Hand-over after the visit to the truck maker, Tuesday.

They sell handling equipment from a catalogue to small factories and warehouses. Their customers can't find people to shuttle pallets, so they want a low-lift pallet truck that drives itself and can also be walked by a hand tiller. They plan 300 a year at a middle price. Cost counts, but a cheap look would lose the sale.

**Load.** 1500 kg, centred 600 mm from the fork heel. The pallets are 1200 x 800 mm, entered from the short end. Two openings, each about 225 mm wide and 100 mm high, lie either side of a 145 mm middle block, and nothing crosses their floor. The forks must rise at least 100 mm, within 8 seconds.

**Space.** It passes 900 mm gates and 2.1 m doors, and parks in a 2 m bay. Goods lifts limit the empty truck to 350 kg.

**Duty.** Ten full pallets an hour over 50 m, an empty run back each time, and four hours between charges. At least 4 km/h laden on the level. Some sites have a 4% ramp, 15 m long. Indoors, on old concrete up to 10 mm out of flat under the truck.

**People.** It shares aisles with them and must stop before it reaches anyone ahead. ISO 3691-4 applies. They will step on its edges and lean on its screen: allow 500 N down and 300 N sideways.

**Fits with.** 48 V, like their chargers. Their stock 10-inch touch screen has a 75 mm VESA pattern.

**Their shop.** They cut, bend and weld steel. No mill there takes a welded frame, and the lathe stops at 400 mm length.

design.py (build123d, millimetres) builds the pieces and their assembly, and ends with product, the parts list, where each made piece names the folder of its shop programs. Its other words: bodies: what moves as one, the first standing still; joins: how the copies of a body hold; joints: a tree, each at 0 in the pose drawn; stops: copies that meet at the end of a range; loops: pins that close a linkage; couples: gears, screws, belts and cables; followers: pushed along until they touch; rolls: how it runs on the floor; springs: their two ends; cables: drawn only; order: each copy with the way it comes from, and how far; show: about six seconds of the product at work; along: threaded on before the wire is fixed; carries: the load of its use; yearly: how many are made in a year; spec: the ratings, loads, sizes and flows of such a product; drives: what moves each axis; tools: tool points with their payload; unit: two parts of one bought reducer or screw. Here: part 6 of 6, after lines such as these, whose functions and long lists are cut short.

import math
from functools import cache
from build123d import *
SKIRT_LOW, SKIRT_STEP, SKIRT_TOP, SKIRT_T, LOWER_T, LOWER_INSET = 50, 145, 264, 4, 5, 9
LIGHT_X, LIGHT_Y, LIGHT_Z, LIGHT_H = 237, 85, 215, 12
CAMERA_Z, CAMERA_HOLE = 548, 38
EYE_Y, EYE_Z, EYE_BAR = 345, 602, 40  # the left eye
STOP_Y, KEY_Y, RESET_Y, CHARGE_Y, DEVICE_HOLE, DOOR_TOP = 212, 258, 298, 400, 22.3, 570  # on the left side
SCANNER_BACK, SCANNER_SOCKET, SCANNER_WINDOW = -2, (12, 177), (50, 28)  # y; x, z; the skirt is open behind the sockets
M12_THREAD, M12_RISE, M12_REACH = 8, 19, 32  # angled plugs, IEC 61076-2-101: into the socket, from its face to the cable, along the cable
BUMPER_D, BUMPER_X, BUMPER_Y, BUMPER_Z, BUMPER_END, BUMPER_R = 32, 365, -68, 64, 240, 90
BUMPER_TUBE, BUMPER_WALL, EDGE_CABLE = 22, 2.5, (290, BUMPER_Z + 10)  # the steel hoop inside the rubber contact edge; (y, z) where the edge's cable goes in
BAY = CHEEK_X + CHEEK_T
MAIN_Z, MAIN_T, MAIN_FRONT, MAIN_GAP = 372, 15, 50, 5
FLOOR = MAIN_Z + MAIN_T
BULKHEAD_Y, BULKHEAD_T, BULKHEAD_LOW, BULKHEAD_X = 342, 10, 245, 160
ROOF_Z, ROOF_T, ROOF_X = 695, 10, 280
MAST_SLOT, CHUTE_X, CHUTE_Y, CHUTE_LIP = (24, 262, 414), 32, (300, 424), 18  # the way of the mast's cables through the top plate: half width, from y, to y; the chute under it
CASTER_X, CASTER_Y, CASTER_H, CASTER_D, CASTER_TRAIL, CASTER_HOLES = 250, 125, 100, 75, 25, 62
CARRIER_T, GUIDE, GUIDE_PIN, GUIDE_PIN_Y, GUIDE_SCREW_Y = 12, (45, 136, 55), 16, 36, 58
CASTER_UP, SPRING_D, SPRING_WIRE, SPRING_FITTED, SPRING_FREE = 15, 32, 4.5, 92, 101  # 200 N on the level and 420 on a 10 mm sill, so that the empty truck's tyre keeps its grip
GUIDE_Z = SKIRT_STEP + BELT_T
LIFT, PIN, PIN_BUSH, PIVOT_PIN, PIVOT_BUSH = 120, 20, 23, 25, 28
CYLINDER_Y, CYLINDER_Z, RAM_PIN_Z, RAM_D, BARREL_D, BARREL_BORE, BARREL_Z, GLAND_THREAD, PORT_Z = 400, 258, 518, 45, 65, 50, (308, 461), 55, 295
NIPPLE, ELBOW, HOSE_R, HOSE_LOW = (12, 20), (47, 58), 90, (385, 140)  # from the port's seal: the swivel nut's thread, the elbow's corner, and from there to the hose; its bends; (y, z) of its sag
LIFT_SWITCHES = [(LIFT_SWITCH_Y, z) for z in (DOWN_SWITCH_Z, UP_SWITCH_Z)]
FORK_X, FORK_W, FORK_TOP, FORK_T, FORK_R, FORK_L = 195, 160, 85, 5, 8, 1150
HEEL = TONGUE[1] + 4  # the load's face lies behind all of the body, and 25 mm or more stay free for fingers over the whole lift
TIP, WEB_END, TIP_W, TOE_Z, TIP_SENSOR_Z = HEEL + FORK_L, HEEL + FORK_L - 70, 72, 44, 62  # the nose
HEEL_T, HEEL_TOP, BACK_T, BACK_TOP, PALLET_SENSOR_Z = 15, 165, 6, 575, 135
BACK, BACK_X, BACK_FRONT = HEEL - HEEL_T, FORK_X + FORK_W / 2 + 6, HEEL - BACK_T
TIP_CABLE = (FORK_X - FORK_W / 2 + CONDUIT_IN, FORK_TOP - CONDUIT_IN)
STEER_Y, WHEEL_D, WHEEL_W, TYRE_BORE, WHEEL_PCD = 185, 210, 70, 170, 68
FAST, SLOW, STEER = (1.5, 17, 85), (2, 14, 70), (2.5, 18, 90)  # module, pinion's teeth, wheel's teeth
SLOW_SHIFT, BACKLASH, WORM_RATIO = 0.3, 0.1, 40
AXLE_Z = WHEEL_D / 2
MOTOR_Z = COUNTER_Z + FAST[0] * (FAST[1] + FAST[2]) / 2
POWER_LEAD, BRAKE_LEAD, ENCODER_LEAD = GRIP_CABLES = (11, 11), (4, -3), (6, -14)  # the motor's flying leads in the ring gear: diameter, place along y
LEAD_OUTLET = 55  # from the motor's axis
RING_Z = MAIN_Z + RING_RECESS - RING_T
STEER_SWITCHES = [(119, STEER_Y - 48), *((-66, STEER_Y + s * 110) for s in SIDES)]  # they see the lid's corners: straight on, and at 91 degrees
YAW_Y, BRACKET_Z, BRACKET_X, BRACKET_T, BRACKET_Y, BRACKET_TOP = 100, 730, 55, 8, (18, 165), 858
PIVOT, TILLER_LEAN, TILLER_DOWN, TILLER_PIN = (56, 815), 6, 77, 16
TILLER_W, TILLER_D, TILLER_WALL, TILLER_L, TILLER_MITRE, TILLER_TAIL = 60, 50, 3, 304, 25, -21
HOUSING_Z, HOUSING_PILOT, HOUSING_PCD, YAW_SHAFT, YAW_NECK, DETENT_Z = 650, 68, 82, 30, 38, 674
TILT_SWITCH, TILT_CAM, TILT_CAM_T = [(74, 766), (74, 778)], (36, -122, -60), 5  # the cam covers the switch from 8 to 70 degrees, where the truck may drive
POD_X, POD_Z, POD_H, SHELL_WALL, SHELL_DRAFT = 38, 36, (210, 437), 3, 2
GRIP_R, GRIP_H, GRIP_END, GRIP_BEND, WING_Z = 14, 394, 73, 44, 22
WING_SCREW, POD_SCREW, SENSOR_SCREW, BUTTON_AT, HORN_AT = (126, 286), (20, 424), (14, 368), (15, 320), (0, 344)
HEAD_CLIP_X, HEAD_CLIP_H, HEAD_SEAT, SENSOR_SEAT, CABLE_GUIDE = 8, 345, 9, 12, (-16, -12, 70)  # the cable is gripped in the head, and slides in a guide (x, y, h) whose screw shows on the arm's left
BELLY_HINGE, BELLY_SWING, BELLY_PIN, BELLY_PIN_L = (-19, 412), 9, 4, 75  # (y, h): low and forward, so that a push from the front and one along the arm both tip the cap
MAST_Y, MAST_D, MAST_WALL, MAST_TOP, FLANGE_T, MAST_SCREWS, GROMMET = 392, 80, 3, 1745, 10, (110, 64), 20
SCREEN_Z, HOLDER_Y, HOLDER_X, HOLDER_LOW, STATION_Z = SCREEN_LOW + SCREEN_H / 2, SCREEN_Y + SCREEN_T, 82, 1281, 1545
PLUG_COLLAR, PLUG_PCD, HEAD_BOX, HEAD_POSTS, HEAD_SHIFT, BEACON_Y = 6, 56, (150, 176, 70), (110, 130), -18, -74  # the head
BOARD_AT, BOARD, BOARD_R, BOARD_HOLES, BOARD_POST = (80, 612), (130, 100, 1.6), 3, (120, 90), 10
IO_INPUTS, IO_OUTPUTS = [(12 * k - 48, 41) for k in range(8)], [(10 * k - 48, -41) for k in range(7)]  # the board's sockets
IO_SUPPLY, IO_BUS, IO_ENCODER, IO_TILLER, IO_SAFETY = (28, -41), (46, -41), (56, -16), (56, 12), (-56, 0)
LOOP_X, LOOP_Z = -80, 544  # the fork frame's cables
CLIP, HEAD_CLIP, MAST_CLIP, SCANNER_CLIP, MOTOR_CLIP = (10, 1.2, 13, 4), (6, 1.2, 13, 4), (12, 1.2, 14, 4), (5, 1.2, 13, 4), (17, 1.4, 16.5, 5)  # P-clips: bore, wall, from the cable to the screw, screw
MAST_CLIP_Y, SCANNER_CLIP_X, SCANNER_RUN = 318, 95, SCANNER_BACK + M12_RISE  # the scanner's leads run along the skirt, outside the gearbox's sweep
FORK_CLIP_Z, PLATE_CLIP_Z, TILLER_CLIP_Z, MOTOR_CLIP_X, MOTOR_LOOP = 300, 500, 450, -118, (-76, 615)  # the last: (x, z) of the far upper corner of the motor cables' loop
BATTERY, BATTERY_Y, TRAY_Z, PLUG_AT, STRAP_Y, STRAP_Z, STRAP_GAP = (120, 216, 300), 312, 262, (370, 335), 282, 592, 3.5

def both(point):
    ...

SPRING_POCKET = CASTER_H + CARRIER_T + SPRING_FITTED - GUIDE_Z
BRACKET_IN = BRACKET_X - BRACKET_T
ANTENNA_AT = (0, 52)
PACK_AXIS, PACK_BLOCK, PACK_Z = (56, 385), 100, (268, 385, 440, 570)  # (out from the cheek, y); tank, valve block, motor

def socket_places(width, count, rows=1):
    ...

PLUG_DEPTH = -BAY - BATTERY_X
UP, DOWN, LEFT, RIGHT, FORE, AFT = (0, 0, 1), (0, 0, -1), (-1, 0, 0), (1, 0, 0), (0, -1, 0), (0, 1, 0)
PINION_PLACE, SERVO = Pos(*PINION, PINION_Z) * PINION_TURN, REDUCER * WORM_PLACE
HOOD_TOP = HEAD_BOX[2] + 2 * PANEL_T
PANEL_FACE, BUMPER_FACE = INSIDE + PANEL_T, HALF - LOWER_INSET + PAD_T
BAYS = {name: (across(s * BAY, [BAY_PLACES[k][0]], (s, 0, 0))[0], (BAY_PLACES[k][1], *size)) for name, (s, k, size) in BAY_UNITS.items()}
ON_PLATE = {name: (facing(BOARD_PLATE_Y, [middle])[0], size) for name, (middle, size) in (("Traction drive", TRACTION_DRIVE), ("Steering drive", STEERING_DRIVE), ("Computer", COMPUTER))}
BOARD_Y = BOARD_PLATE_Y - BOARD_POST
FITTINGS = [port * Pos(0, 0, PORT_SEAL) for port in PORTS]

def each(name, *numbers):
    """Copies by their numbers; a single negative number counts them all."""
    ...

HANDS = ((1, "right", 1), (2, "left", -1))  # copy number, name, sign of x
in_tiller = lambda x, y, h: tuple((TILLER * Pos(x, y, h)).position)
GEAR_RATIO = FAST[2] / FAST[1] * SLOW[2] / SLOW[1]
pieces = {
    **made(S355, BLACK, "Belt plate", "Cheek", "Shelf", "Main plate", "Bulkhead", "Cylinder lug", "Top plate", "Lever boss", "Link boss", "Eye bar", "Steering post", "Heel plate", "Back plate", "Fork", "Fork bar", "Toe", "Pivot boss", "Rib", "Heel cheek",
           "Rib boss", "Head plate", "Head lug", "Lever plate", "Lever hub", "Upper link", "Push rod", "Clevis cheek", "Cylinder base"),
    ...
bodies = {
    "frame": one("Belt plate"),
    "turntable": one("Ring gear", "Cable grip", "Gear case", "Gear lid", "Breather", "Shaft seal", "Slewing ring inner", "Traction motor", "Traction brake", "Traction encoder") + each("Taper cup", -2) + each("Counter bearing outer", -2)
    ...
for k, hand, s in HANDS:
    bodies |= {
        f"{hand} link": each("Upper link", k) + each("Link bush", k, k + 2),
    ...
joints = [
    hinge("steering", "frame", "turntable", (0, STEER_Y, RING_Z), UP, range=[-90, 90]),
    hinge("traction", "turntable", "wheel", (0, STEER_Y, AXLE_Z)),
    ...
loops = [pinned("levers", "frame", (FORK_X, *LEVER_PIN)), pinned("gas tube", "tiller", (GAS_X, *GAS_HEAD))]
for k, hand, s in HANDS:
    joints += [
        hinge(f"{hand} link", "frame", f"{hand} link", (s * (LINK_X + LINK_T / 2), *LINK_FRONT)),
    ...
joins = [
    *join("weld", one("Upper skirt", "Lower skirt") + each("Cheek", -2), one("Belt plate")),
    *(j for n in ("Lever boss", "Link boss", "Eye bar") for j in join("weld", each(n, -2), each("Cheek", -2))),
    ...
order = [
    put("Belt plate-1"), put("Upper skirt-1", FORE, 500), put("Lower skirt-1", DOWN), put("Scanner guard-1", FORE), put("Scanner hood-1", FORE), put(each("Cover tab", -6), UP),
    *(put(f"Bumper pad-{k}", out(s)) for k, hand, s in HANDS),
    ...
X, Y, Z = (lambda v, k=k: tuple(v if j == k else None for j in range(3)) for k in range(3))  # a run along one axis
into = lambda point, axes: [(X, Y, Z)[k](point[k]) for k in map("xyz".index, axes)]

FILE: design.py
on_board = lambda socket: (BOARD_AT[0] + socket[0], BOARD_Y - BOARD[2], BOARD_AT[1] + socket[1])
RED, POWER, CONTROL, NETWORK = "red rubber", "black rubber", "grey rubber", "blue rubber"


def port(name, k):
    place, (width, _, depth, *layout) = (BAYS | ON_PLATE)[name]
    return tuple((place * Pos(*socket_places(width, *layout)[k], depth + 2)).position)


def cable(d, finish, *way, radius=None):
    """A cable along corners, which are rounded to 3.3 diameters; a body's name holds for the corners after it."""
    body, corners, through = "frame", [], []
    for item in way:
        if isinstance(item, str):
            body = item
        else:
            corners.append((body, Vector(*(tuple(corners[-1][1])[k] if v is None else v for k, v in enumerate(item)))))
    ways = [(b[1] - a[1]).normalized() for a, b in zip(corners, corners[1:])]
    for (body, point), before, after in zip(corners, ways[:1] + ways, ways + ways[-1:]):
        cut = (radius or 3.3 * d) * math.tan(math.radians(before.get_angle(after)) / 2)
        for spot, heading in [(point - before * cut, before), (point + after * cut, after)] if cut > 0.1 else [(point, after)]:
            if not through or math.dist(spot, through[-1][1]) > 0.5:
                through.append([body, [round(v, 2) for v in spot], [round(v, 4) for v in heading]])
    return {"d": d, "finish": finish, "through": through}


def fork_loop(across, off):
    """Up through the clip on the back plate, in a free bow to the clip on the electronics plate, and through its grommet."""
    x, off = LOOP_X + across, CLIP[0] / 2 + CLIP[1] + off
    return X(x), Z(FORK_CLIP_Z - 90), (x, BACK_FRONT - off, FORK_CLIP_Z - 25), Z(FORK_CLIP_Z + 45), "frame", (x, BULKHEAD_Y + off, PLATE_CLIP_Z - 45), Z(LOOP_Z + off - 5)


def tip_run(s):
    return "forks", (s * FORK_X, TIP - FORK_T - 38, TIP_SENSOR_Z), Y(WEB_END + 4), (s * TIP_CABLE[0], None, TIP_CABLE[1]), Y(BACK - 16)


def down_the_yaw_shaft(across):
    """Loose in the shaft's bore, and down to the clip on the camera's bracket."""
    return Z(HOUSING_Z - 26), "frame", Z(570), (across, MAIN_FRONT + CLIP[0] / 2 + CLIP[1], TILLER_CLIP_Z + 35), Z(TILLER_CLIP_Z - 35), Y(130)


def motor_lead(lead, finish, clip_y, clip_up, *onward):
    """From the motor through the grip in the ring gear, up the steering axis and over to the clip on the main plate: 560 mm are free to twist."""
    d, grip_y = lead
    return cable(d, finish, "turntable", (0, STEER_Y + grip_y, MOTOR_Z + LEAD_OUTLET), Z(RING_Z + 10),
                 "frame", Z(MOTOR_LOOP[1]), X(MOTOR_LOOP[0] - 3 * clip_up), (None, STEER_Y + clip_y, MOTOR_RUN + clip_up), *onward)


def down_the_mast(across, up):
    """Onto the chute, under the mast's flange and through the clip."""
    return Z(ROOF_Z + 4.5 + up / 2), Y(MAST_CLIP_Y + 24), (across, MAST_CLIP_Y + 8, ROOF_Z + MAST_CLIP[0] / 2 + MAST_CLIP[1] + up), Y(CHUTE_Y[0] - 2)


def from_the_scanner(s):
    """From the angled plug down through the clip on the belt plate, and along the skirt to the cheek."""
    x, z = SCANNER_SOCKET[0] + M12_REACH, SCANNER_SOCKET[1]
    return (s * x, SCANNER_RUN, z), X(s * (x + 8)), (s * (SCANNER_CLIP_X - 12), None, GUIDE_Z + SCANNER_CLIP[0] / 2 + SCANNER_CLIP[1]), X(s * BAY)


MOTOR_RUN, HEAD_FLOOR = FLOOR + MOTOR_CLIP[0] / 2 + MOTOR_CLIP[1], MAST_TOP + PLUG_COLLAR
PLUG_X, PLUG_TOP, HEAD_RUN = -BAY - PLUG_DEPTH / 2, PLUG_AT[1] + 15, HEAD_SEAT - HEAD_CLIP[1] - HEAD_CLIP[0] / 2
device = lambda y, depth, up=0: (depth - PANEL_FACE, y, EYE_Z + up)
relay = lambda k, axes: into(port("Safety relay", k), axes)
fuse = lambda k, axes: into(port("Main fuse", k), axes)
hose_end = lambda k: tuple((FITTINGS[k] * Pos(ELBOW[1], 0, ELBOW[0])).position)
ahead = lambda name, k, y: ((port(name, k)[0], y, port(name, k)[2]), port(name, k))  # on the slant to a place in front of a socket, and into it

# Rails
#   48 V from the battery, 80 A and 120 A for 30 s, in 16 mm2: 80 A main fuse, contactor, and back to the branch fuses. All loads together take 54 A, and 108 A at their peaks.
#     40 A, 2 x 6 mm2: traction drive (18 A, 55 peak). 30 A, 2 x 4 mm2: pump (24 A). 15 A, 2 x 1.5 mm2: steering drive (9 A, 26 for 2 s). Both poles are insulated from the frame.
#     10 A, ahead of the contactor: through the key switch to the converter. The charging socket has its own pole on the battery, which switches it on only for a charger.
#     Across the contactor: the precharge relay. It fills the drives' 4 mF through 22 ohm, 2.3 A at most, and the contactor closes only on its ready contact, within 2 V, after 0.3 s.
#   24 V, 10 A from the converter: computer 1 A, network switch with camera, lidar and screen 1.2 A, safety relay with scanner, brake and both coils 1.8 A, each drive's logic 0.3 A, IO board with the horn 1.3 A.
#   Safe 24 V, the IO board's own through two contacts of the safety relay: pump relay and lowering valve, 1 A. Without it the valve shuts by its spring.
#   5 V, 0.5 A from the IO board's regulator: its controller and the throttle.
# Drivers and inputs
#   Traction motor and encoder: traction drive. Steering motor and encoder: steering drive. Both hang on the CAN bus with the computer, the IO board, the safety relay and the tiller's encoder.
#   The bus runs from the battery to the IO board, and each of these two ends it with 120 ohm; the safety relay and the tiller's encoder hang on short stubs.
#   Brake: its own lead, through two monitored contacts of the safety relay in series. The drive only asks for its release; without current it closes by its spring.
#   Pump relay, lowering valve, lights, beacon, speaker: IO board outputs. Steering, lift, fork and pallet switches, both throttle channels and the tiller's buttons: IO board inputs.
#   Horn: an IO board output that the tiller's horn button switches past the controller, in either mode.
#   Both stop buttons, the bumper's edge and the charging socket's pilot: safety relay, which at once opens the brake's contacts, the drives' torque inputs, the safe 24 V and the contactor.
#   Scanner and tilt switch: safety relay, which opens the safe 24 V and has the motor brake at 1 m/s2 (153 N m laden; 1.3 s and 0.9 m from full speed). Torque inputs and brake contacts open
#     at rest, when the drive leaves its ramp, or after 1.5 s at the latest (2.5 m in all, of the field's 3). The contactor stays closed, and both drives stay awake.
#   After a stop button or the edge, only the reset button closes it again, and only if the contactor's mirror contact has shown it open.
#   Key on automatic: the scanner's field is on, and the tilt switch must be clear. Forks first the drive's safe limit holds 0.3 m/s, and the computer keeps that speed in turns.
#   On sites with a ramp the drive's other safe limit holds 1.2 m/s body first, and the relay's 1.5 s are set to 1.3: 2.5 m in all down 4%.
#   Key on manual: the relay switches the scanner's field off, and gives torque only while the tilt switch is covered; the belly switch's NC contact locks travel toward the operator.
# Each cable is drawn as one cord with all its cores, without its plugs, and without the ties that gather the fixed runs into looms
cables = [
    cable(9, RED, (PLUG_X, PLUG_AT[0] - 16, PLUG_TOP), Z(425), Y(270), (-176, 215, None), Y(28), (295, 24, port("Main fuse", 4)[2]), *fuse(4, "yx")),  # battery plus
    cable(9, POWER, (PLUG_X, PLUG_AT[0] - 5, PLUG_TOP), Z(438), Y(270), (-176, 215, None), Y(14), (295, 24, port("Main fuse", 0)[2]), *fuse(0, "yx")),  # battery minus
    cable(8, RED, port("Main fuse", 5), X(308), (None, *port("Contactor", 0)[1:]), port("Contactor", 0)),  # main fuse to contactor
    cable(8, RED, port("Contactor", 2), X(308), (None, *port("Main fuse", 7)[1:]), port("Main fuse", 7)),  # contactor to branch fuses
    cable(3, RED, port("Contactor", 3), X(290), Y(68), *into(port("Precharge relay", 0), "zyx")),  # precharge, from the battery's side
    cable(3, RED, port("Contactor", 5), X(290), Y(156), *into(port("Precharge relay", 2), "zyx")),  # precharge, to the drives' side
    cable(11, POWER, port("Main fuse", 3), X(285), Y(245), Z(470), X(150), *ahead("Traction drive", 4, 245)),  # traction supply
    cable(11, POWER, port("Main fuse", 2), X(310), Y(196), (BAY + PACK_AXIS[0], None, 530), Y(PACK_AXIS[1] - 72)),  # pump motor
    cable(8, POWER, port("Main fuse", 1), X(325), Y(216), Z(452), X(177), *ahead("Steering drive", 4, 216)),  # steering supply
    motor_lead(POWER_LEAD, POWER, 3, 0, X(-160), Z(480), *ahead("Traction drive", 0, 250)),  # traction motor
    motor_lead(BRAKE_LEAD, POWER, -3, 5.3, X(-140), Z(555), Y(32), X(-282), *relay(14, "yzx")),  # brake
    motor_lead(ENCODER_LEAD, CONTROL, -5.5, 0, X(-156), Z(505), *ahead("Traction drive", 1, 240)),  # traction encoder
    cable(8, POWER, tuple((SERVO * Pos(0, 40, 82)).position), Z(512), X(130), Y(210), *into(port("Steering drive", 1), "xy")),  # steering motor and encoder
    cable(10, POWER, device(CHARGE_Y, 36), X(-290), (PLUG_X, PLUG_AT[0] + 18, None), Z(PLUG_TOP)),  # charging
    cable(4, CONTROL, device(CHARGE_Y, 36, 7), X(-285), Z(640), (-310, port("Safety relay", 8)[1], None), *relay(8, "zx")),  # charger's pilot
    cable(4, CONTROL, (PLUG_X, PLUG_AT[0] + 5, PLUG_TOP), Z(455), Y(290), X(-152), Z(545), Y(255), *into(port("Computer", 4), "xzy")),  # battery's CAN bus
    cable(4, CONTROL, *tip_run(1), Z(185), *fork_loop(2.3, -1.3), Y(310), X(0), *into(on_board(IO_INPUTS[0]), "zxy")),  # right fork tip
    cable(4, CONTROL, *tip_run(-1), Z(160), *fork_loop(-2.3, -1.3), Y(300), X(0), *into(on_board(IO_INPUTS[1]), "zxy")),  # left fork tip
    cable(4, CONTROL, "forks", (0, BACK - 17, PALLET_SENSOR_Z), Y(BACK - 32), Z(190), *fork_loop(0, 2.6), Y(320), X(0), Y(290), *into(on_board(IO_INPUTS[2]), "zxy")),  # pallet sensor
    cable(5, NETWORK, (4, MAST_Y + HEAD_SHIFT + 2, HEAD_FLOOR + HOOD_TOP), Z(HEAD_FLOOR + 60), (-2.6, MAST_Y + 6, HEAD_FLOOR + 12), *down_the_mast(-2.6, -2.2), (None, 254, 660), X(-263), *into(port("Network switch", 0), "zyx")),  # lidar
    cable(4, CONTROL, (0, HOLDER_Y, STATION_Z), Y(MAST_Y - 12), (-8, MAST_Y, STATION_Z - 60), *down_the_mast(-3.3, 2.2), (-12, 262, 668), X(-325), *relay(9, "yzx")),  # stop button on the mast
    cable(5, NETWORK, (2.6, HOLDER_Y, SCREEN_Z), Y(MAST_Y), *down_the_mast(2.6, -2.2), (None, 244, 660), X(-284), *into(port("Network switch", 1), "zyx")),  # screen
    cable(3, POWER, (0, MAST_Y + ANTENNA_AT[1], HEAD_FLOOR + HOOD_TOP - 18), Z(HEAD_FLOOR + 30), (12, MAST_Y, None), *down_the_mast(0, 3.8), (10, 266, 680), Z(632), *into(port("Computer", 3), "xzy")),  # antenna
    cable(4, CONTROL, (0, MAST_Y + BEACON_Y, HEAD_FLOOR + 24), Z(HEAD_FLOOR + 48), (8, MAST_Y - 6, None), *down_the_mast(3.3, 2.2), (16, 274, 682), *into(on_board(IO_OUTPUTS[4]), "xzy")),  # beacon
    # From the clip in the head to the one on the camera's bracket 760 mm are free to twist; a free bow under the pivot takes up the tiller's stroke
    cable(6, POWER, "tiller", in_tiller(-HEAD_CLIP_X, HEAD_RUN, GRIP_H - 15), in_tiller(-HEAD_CLIP_X, HEAD_RUN, TILLER_L), in_tiller(*CABLE_GUIDE[:2], 220), in_tiller(*CABLE_GUIDE[:2], 56), in_tiller(CABLE_GUIDE[0], -18, 25), in_tiller(CABLE_GUIDE[0], -18, -14),
          "bracket", (CABLE_GUIDE[0], 48, 768), (3, YAW_Y, 768), *down_the_yaw_shaft(1.7), Z(580), *into(on_board(IO_TILLER), "xzy")),  # tiller head
    cable(3, CONTROL, "bracket", (5 - BRACKET_IN, TILT_SWITCH[0][0] + 8, TILT_SWITCH[0][1]), Y(YAW_Y), X(-4), *down_the_yaw_shaft(-3.2), Z(456), X(-120), Y(38), X(-290), *relay(3, "yx")),  # tilt switch
    cable(4, CONTROL, (0, YAW_Y + 37, HOUSING_Z - 11), Y(170), X(40), *into(on_board(IO_ENCODER), "zxy")),  # tiller encoder
    cable(5, NETWORK, *from_the_scanner(1), (None, 12, 400), (None, 24, 560), Z(615), X(-250), (-280, 60, 595), *into(port("Network switch", 2), "yx")),  # scanner, data
    cable(5, CONTROL, *from_the_scanner(-1), (None, 32, 480), X(-290), *relay(7, "yx")),  # scanner: 24 V, safety outputs and field select
    cable(4, CONTROL, (-BUMPER_X - BUMPER_TUBE / 2, BUMPER_END, BUMPER_Z), (None, *EDGE_CABLE), X(-285), Z(235), Y(175), Z(456), *relay(0, "yx")),  # bumper's edge
    cable(5, NETWORK, (0, MAIN_FRONT - SKIRT_T, CAMERA_Z), Y(70), Z(595), Y(10), X(-270), *into(port("Network switch", 3), "yx")),  # camera
    cable(5, NETWORK, port("Computer", 0), Y(260), Z(650), X(-260), *into(port("Network switch", 4), "yzx")),  # computer, network
    cable(5, RED, port("Main fuse", 6), X(270), (None, 184, 440), (290, None, 640), Y(222), X(-270), *into(device(KEY_Y, 45, 4), "yzx")),  # fuse to key switch
    cable(5, RED, device(KEY_Y, 45, -4), X(-250), Y(225), Z(640), X(280), *into(port("Converter", 3), "zyx")),  # key switch to converter
    cable(3, CONTROL, device(KEY_Y + 5, 45), X(-280), Z(578), Y(180), *relay(4, "zyx")),  # key switch, mode
    cable(3, CONTROL, device(RESET_Y, 47), X(-275), Z(625), Y(104), X(-295), *relay(10, "zx")),  # reset button
    cable(4, CONTROL, device(STOP_Y, 47), X(-260), Y(86), X(-290), *relay(11, "zx")),  # stop button on the side
    cable(5, POWER, port("Converter", 7), X(270), Y(215), Z(647), *into(on_board(IO_SUPPLY), "xzy")),  # IO board, 24 V
    cable(5, POWER, port("Converter", 6), X(270), Z(655), Y(252), X(80), *into(port("Computer", 2), "zxy")),  # computer, 24 V
    cable(4, POWER, port("Converter", 5), X(285), Z(663), Y(245), X(10), Z(520), *into(port("Traction drive", 6), "xzy")),  # traction drive's logic, 24 V
    cable(4, POWER, port("Converter", 2), X(262), Z(555), Y(202), Z(650), *into(port("Steering drive", 3), "x"), Z(560), *ahead("Steering drive", 3, 250)),  # steering drive's logic, 24 V
    cable(4, POWER, port("Converter", 4), X(260), Z(635), Y(10), X(-250), *into(port("Network switch", 5), "yzx")),  # network switch, 24 V
    cable(4, POWER, port("Converter", 0), X(260), Y(12), Z(510), X(-280), Y(60), X(-315), *relay(6, "yzx")),  # safety relay, 24 V
    cable(5, CONTROL, port("Safety relay", 2), X(-320), Y(60), X(-220), Y(24), (210, None, 515), Y(60), X(320), *into(port("Contactor", 1), "yzx")),  # contactor: coil and mirror contact
    cable(4, CONTROL, port("Safety relay", 15), X(-280), Y(39), X(-180), (None, 33, 495), X(255), Z(450), *into(port("Precharge relay", 1), "yzx")),  # precharge relay: coil and ready contact
    cable(5, CONTROL, port("Safety relay", 1), X(-300), Y(192), X(-207), Y(235), X(-150), *ahead("Traction drive", 2, 235)),  # safe stop, torque off, speed limit and direction; the drive's call for the brake
    cable(6, CONTROL, port("Safety relay", 5), X(-300), Y(185), Z(635), X(-235), Y(232), X(-100), (on_board(IO_SAFETY)[0], None, on_board(IO_SAFETY)[2]), on_board(IO_SAFETY)),  # safe 24 V, belly switch's NC contact and CAN bus
    cable(4, CONTROL, port("Computer", 1), Y(240), Z(540), *into(port("Traction drive", 3), "xzy")),  # CAN bus
    cable(4, CONTROL, port("Traction drive", 5), Y(270), *into(port("Steering drive", 0), "zxy")),  # CAN bus and safe torque off
    cable(4, CONTROL, port("Steering drive", 2), Y(280), Z(540), *into(on_board(IO_BUS), "xzy")),  # CAN bus
    cable(4, CONTROL, (*STEER_SWITCHES[0], FLOOR + 10), Z(540), Y(290), *into(on_board(IO_INPUTS[3]), "xzy")),  # steering, centre
    cable(4, CONTROL, (*STEER_SWITCHES[1], FLOOR + 10), Z(425), X(30), Z(550), *into(on_board(IO_INPUTS[7]), "xzy")),  # steering, limit
    cable(4, CONTROL, (*STEER_SWITCHES[2], FLOOR + 10), Z(686), Y(311), *into(on_board(IO_INPUTS[6]), "xzy")),  # steering, limit
    cable(4, CONTROL, (-BAY - 31, *LIFT_SWITCHES[0]), X(-250), Z(640), Y(300), X(-180), Z(680), *into(on_board(IO_INPUTS[4]), "xzy")),  # forks down
    cable(4, CONTROL, (-BAY - 31, *LIFT_SWITCHES[1]), X(-260), Z(653), Y(270), X(60), Z(680), X(92), Y(300), *into(on_board(IO_INPUTS[5]), "zy")),  # forks up
    cable(4, CONTROL, (BAY + PACK_AXIS[0], PACK_AXIS[1] - 72, 500), Y(270), X(225), Z(630), Y(230), *into(on_board(IO_OUTPUTS[0]), "xzy")),  # pump relay
    cable(4, CONTROL, (BAY + PACK_BLOCK - 30, PACK_AXIS[1] - 64, 429), Z(452), Y(275), X(155), Z(600), *into(on_board(IO_OUTPUTS[1]), "xzy")),  # lowering valve
    cable(3, CONTROL, (LIGHT_X + 3, SKIRT_T + 4, LIGHT_Z), Y(40), X(180), Z(571), Y(220), *into(on_board(IO_OUTPUTS[2]), "xy")),  # right light
    cable(3, CONTROL, (-LIGHT_X - 3, SKIRT_T + 4, LIGHT_Z), Y(35), X(-212), Y(190), Z(630), Y(240), *into(on_board(IO_OUTPUTS[3]), "xzy")),  # left light
    cable(3, CONTROL, port("Speaker", 0), X(-260), Y(38), X(-180), Z(408), Y(314), X(28), Z(550), *into(on_board(IO_OUTPUTS[5]), "xzy")),  # speaker
    cable(3, CONTROL, port("Horn", 0), X(-260), Y(38), X(-215), (-174, None, 413), Y(307), X(22), Z(550), *into(on_board(IO_OUTPUTS[6]), "xzy")),  # horn
    cable(3, CONTROL, "tiller", *(in_tiller(0, y, h) for y, h in ((-11, 418), (-26, 418), (-26, 390), (-12, 390)))),  # belly switch
    *(cable(2, CONTROL, "tiller", *(in_tiller(x, y, h) for y, h in ((POD_Z - 24, level), (-4, level), (-4, GRIP_H - 15)))) for x, level in (*both(BUTTON_AT), HORN_AT)),  # lift, lower and horn buttons
    cable(12, POWER, hose_end(1), Z(HOSE_LOW[1]), "barrel", (hose_end(0)[0], *HOSE_LOW), hose_end(0), radius=HOSE_R),
]

product = {
    "name": "Autonomous low-lift pallet truck, 1500 kg",
    "yearly": 300,
    "pieces": pieces, "bodies": bodies, "joins": joins, "joints": joints, "loops": loops, "order": order, "cables": cables,
    "couples": [
        {"follows": "countershaft", "drive": "traction", "ratio": -SLOW[2] / SLOW[1], "between": ["Countershaft-1", "Wheel gear-1"]},
        {"follows": "traction rotor", "drive": "countershaft", "ratio": -FAST[2] / FAST[1], "between": ["Motor pinion-1", "Counter gear-1"]},
        {"follows": "steering pinion", "drive": "steering", "ratio": -STEER[2] / STEER[1], "between": ["Steering pinion-1", "Ring gear-1"]},
        {"follows": "steering rotor", "drive": "steering pinion", "ratio": WORM_RATIO, "between": ["Reducer worm-1", "Reducer shaft-1"], "unit": True},
    ],
    "stops": [
        {"joint": "tiller pitch", "at": 0, "between": ["Tiller arm-1", "Stop bar-1"]}, {"joint": "tiller pitch", "at": TILLER_DOWN, "between": ["Tiller arm-1", "Stop bar-1"]},
        {"joint": "tiller yaw", "at": 90, "between": ["Yaw lug-1", "Yaw stop-1"]}, {"joint": "tiller yaw", "at": -90, "between": ["Yaw lug-1", "Yaw stop-2"]},
        {"joint": "belly button", "at": -BELLY_SWING, "between": ["Belly cap-1", "Belly switch-1"]}, {"joint": "belly button", "at": 0, "between": ["Belly cap-1", "Front shell-1"]},
        *({"joint": f"{hand} suspension", "at": travel, "between": [f"{a}-{2 * k}", b]} for k, hand, s in HANDS
          for travel, a, b in ((CASTER_UP, "Guide pin", "Belt plate-1"), (0, "Guide washer", f"Caster guide-{k}"))),
    ],
    "followers": [{"joint": "detent", "between": ["Detent ball-1", "Yaw shaft-1"], "toward": -1}, {"joint": "belly switch", "between": ["Belly plunger-1", "Belly cap-1"], "toward": 1}],
    "springs": [{"copy": f"Caster spring-{k}", "from": [f"{hand} carrier", [s * CASTER_X, CASTER_Y, CASTER_H + CARRIER_T]], "to": ["frame", [s * CASTER_X, CASTER_Y, GUIDE_Z + SPRING_POCKET]]} for k, hand, s in HANDS],
    "rolls": {"along": list(AFT), "driven_by": "traction",
              "wheels": [["traction", "Tyre-1"], *([f"{hand} {joint}", f"{wheel}-{k}"] for k, hand, s in HANDS for joint, wheel in (("roller", "Roller tread"), ("caster", "Caster wheel")))]},
    "drives": [
        # 2.4 N m (7.2 peak) x 25 x 0.95; 120 rpm on a 210 wheel is 1.32 m/s. Laden, it needs 37 N m on the level, 94 at 0.3 m/s2 and, for a minute at a time, 130 (37 A) on a ramp of 5%; the brake alone stops it from 1 m/s in 280 mm
        {"joint": "traction", "by": ["Traction motor-1", "Traction rotor-1"], "rated": 57, "peak": 170, "speed": 3000 * 6 / GEAR_RATIO, "brake": True},
        # 1.27 N m x 200 x 0.68; the peak is the reducer's limit. Laden and standing, the tyre needs 115 N m
        {"joint": "steering", "by": ["Steering motor-1", "Steering rotor-1"], "rated": 170, "peak": 300, "speed": 3000 * 6 / WORM_RATIO / (STEER[2] / STEER[1])},
        # 130 bar (relief at 140) and 1.9 l/min on a 45 mm ram; to start, 1500 kg need 106 to 122 bar, as the bushes' friction goes from 0.05 to 0.11. The "brake" is the pump unit's check valve
        {"joint": "lift", "by": ["Cylinder tube-1", "Ram-1"], "rated": 20600, "peak": 22200, "speed": 20, "brake": True},
    ],
    "tools": [{"on": "Fork-1", "at": [0, HEEL + 600, FORK_TOP], "payload_kg": 1500}],
    "carries": [{"on": each("Fork", -2), "newtons": 14715}],
    "show": [
        {"light": True, "move": {"traction": -round(math.degrees(FORK_L / AXLE_Z))}, "seconds": 1.6}, {"move": {"lift": LIFT}, "seconds": 1.5}, {"move": {"traction": 0}, "seconds": 1.6},
        {"move": {"tiller pitch": 55, "tiller yaw": 50, "steering": 50, "throttle": 25}, "seconds": 1}, {"move": {"tiller yaw": -50, "steering": -50}, "seconds": 1},
        {"move": {"tiller pitch": 0, "tiller yaw": 0, "steering": 0, "throttle": 0, "lift": 0}, "seconds": 1.2},
    ],
    "spec": {"grams": 300000, "size": [800, 1734, 1900], "volts": 48, "run_hours": 4, "mates": [["Screen holder-1", "VESA 75"]],
             "flows": [{"of": "hydraulic oil", "bar": 140, "in": list((FITTINGS[0] * Pos(ELBOW[1] - 2, 0, ELBOW[0])).position), "out": [0, CYLINDER_Y, BARREL_Z[0] + 5.5], "bore": 5}],
             "loads": [{"in": "Cylinder tube-1", "bar": 140}]},
}
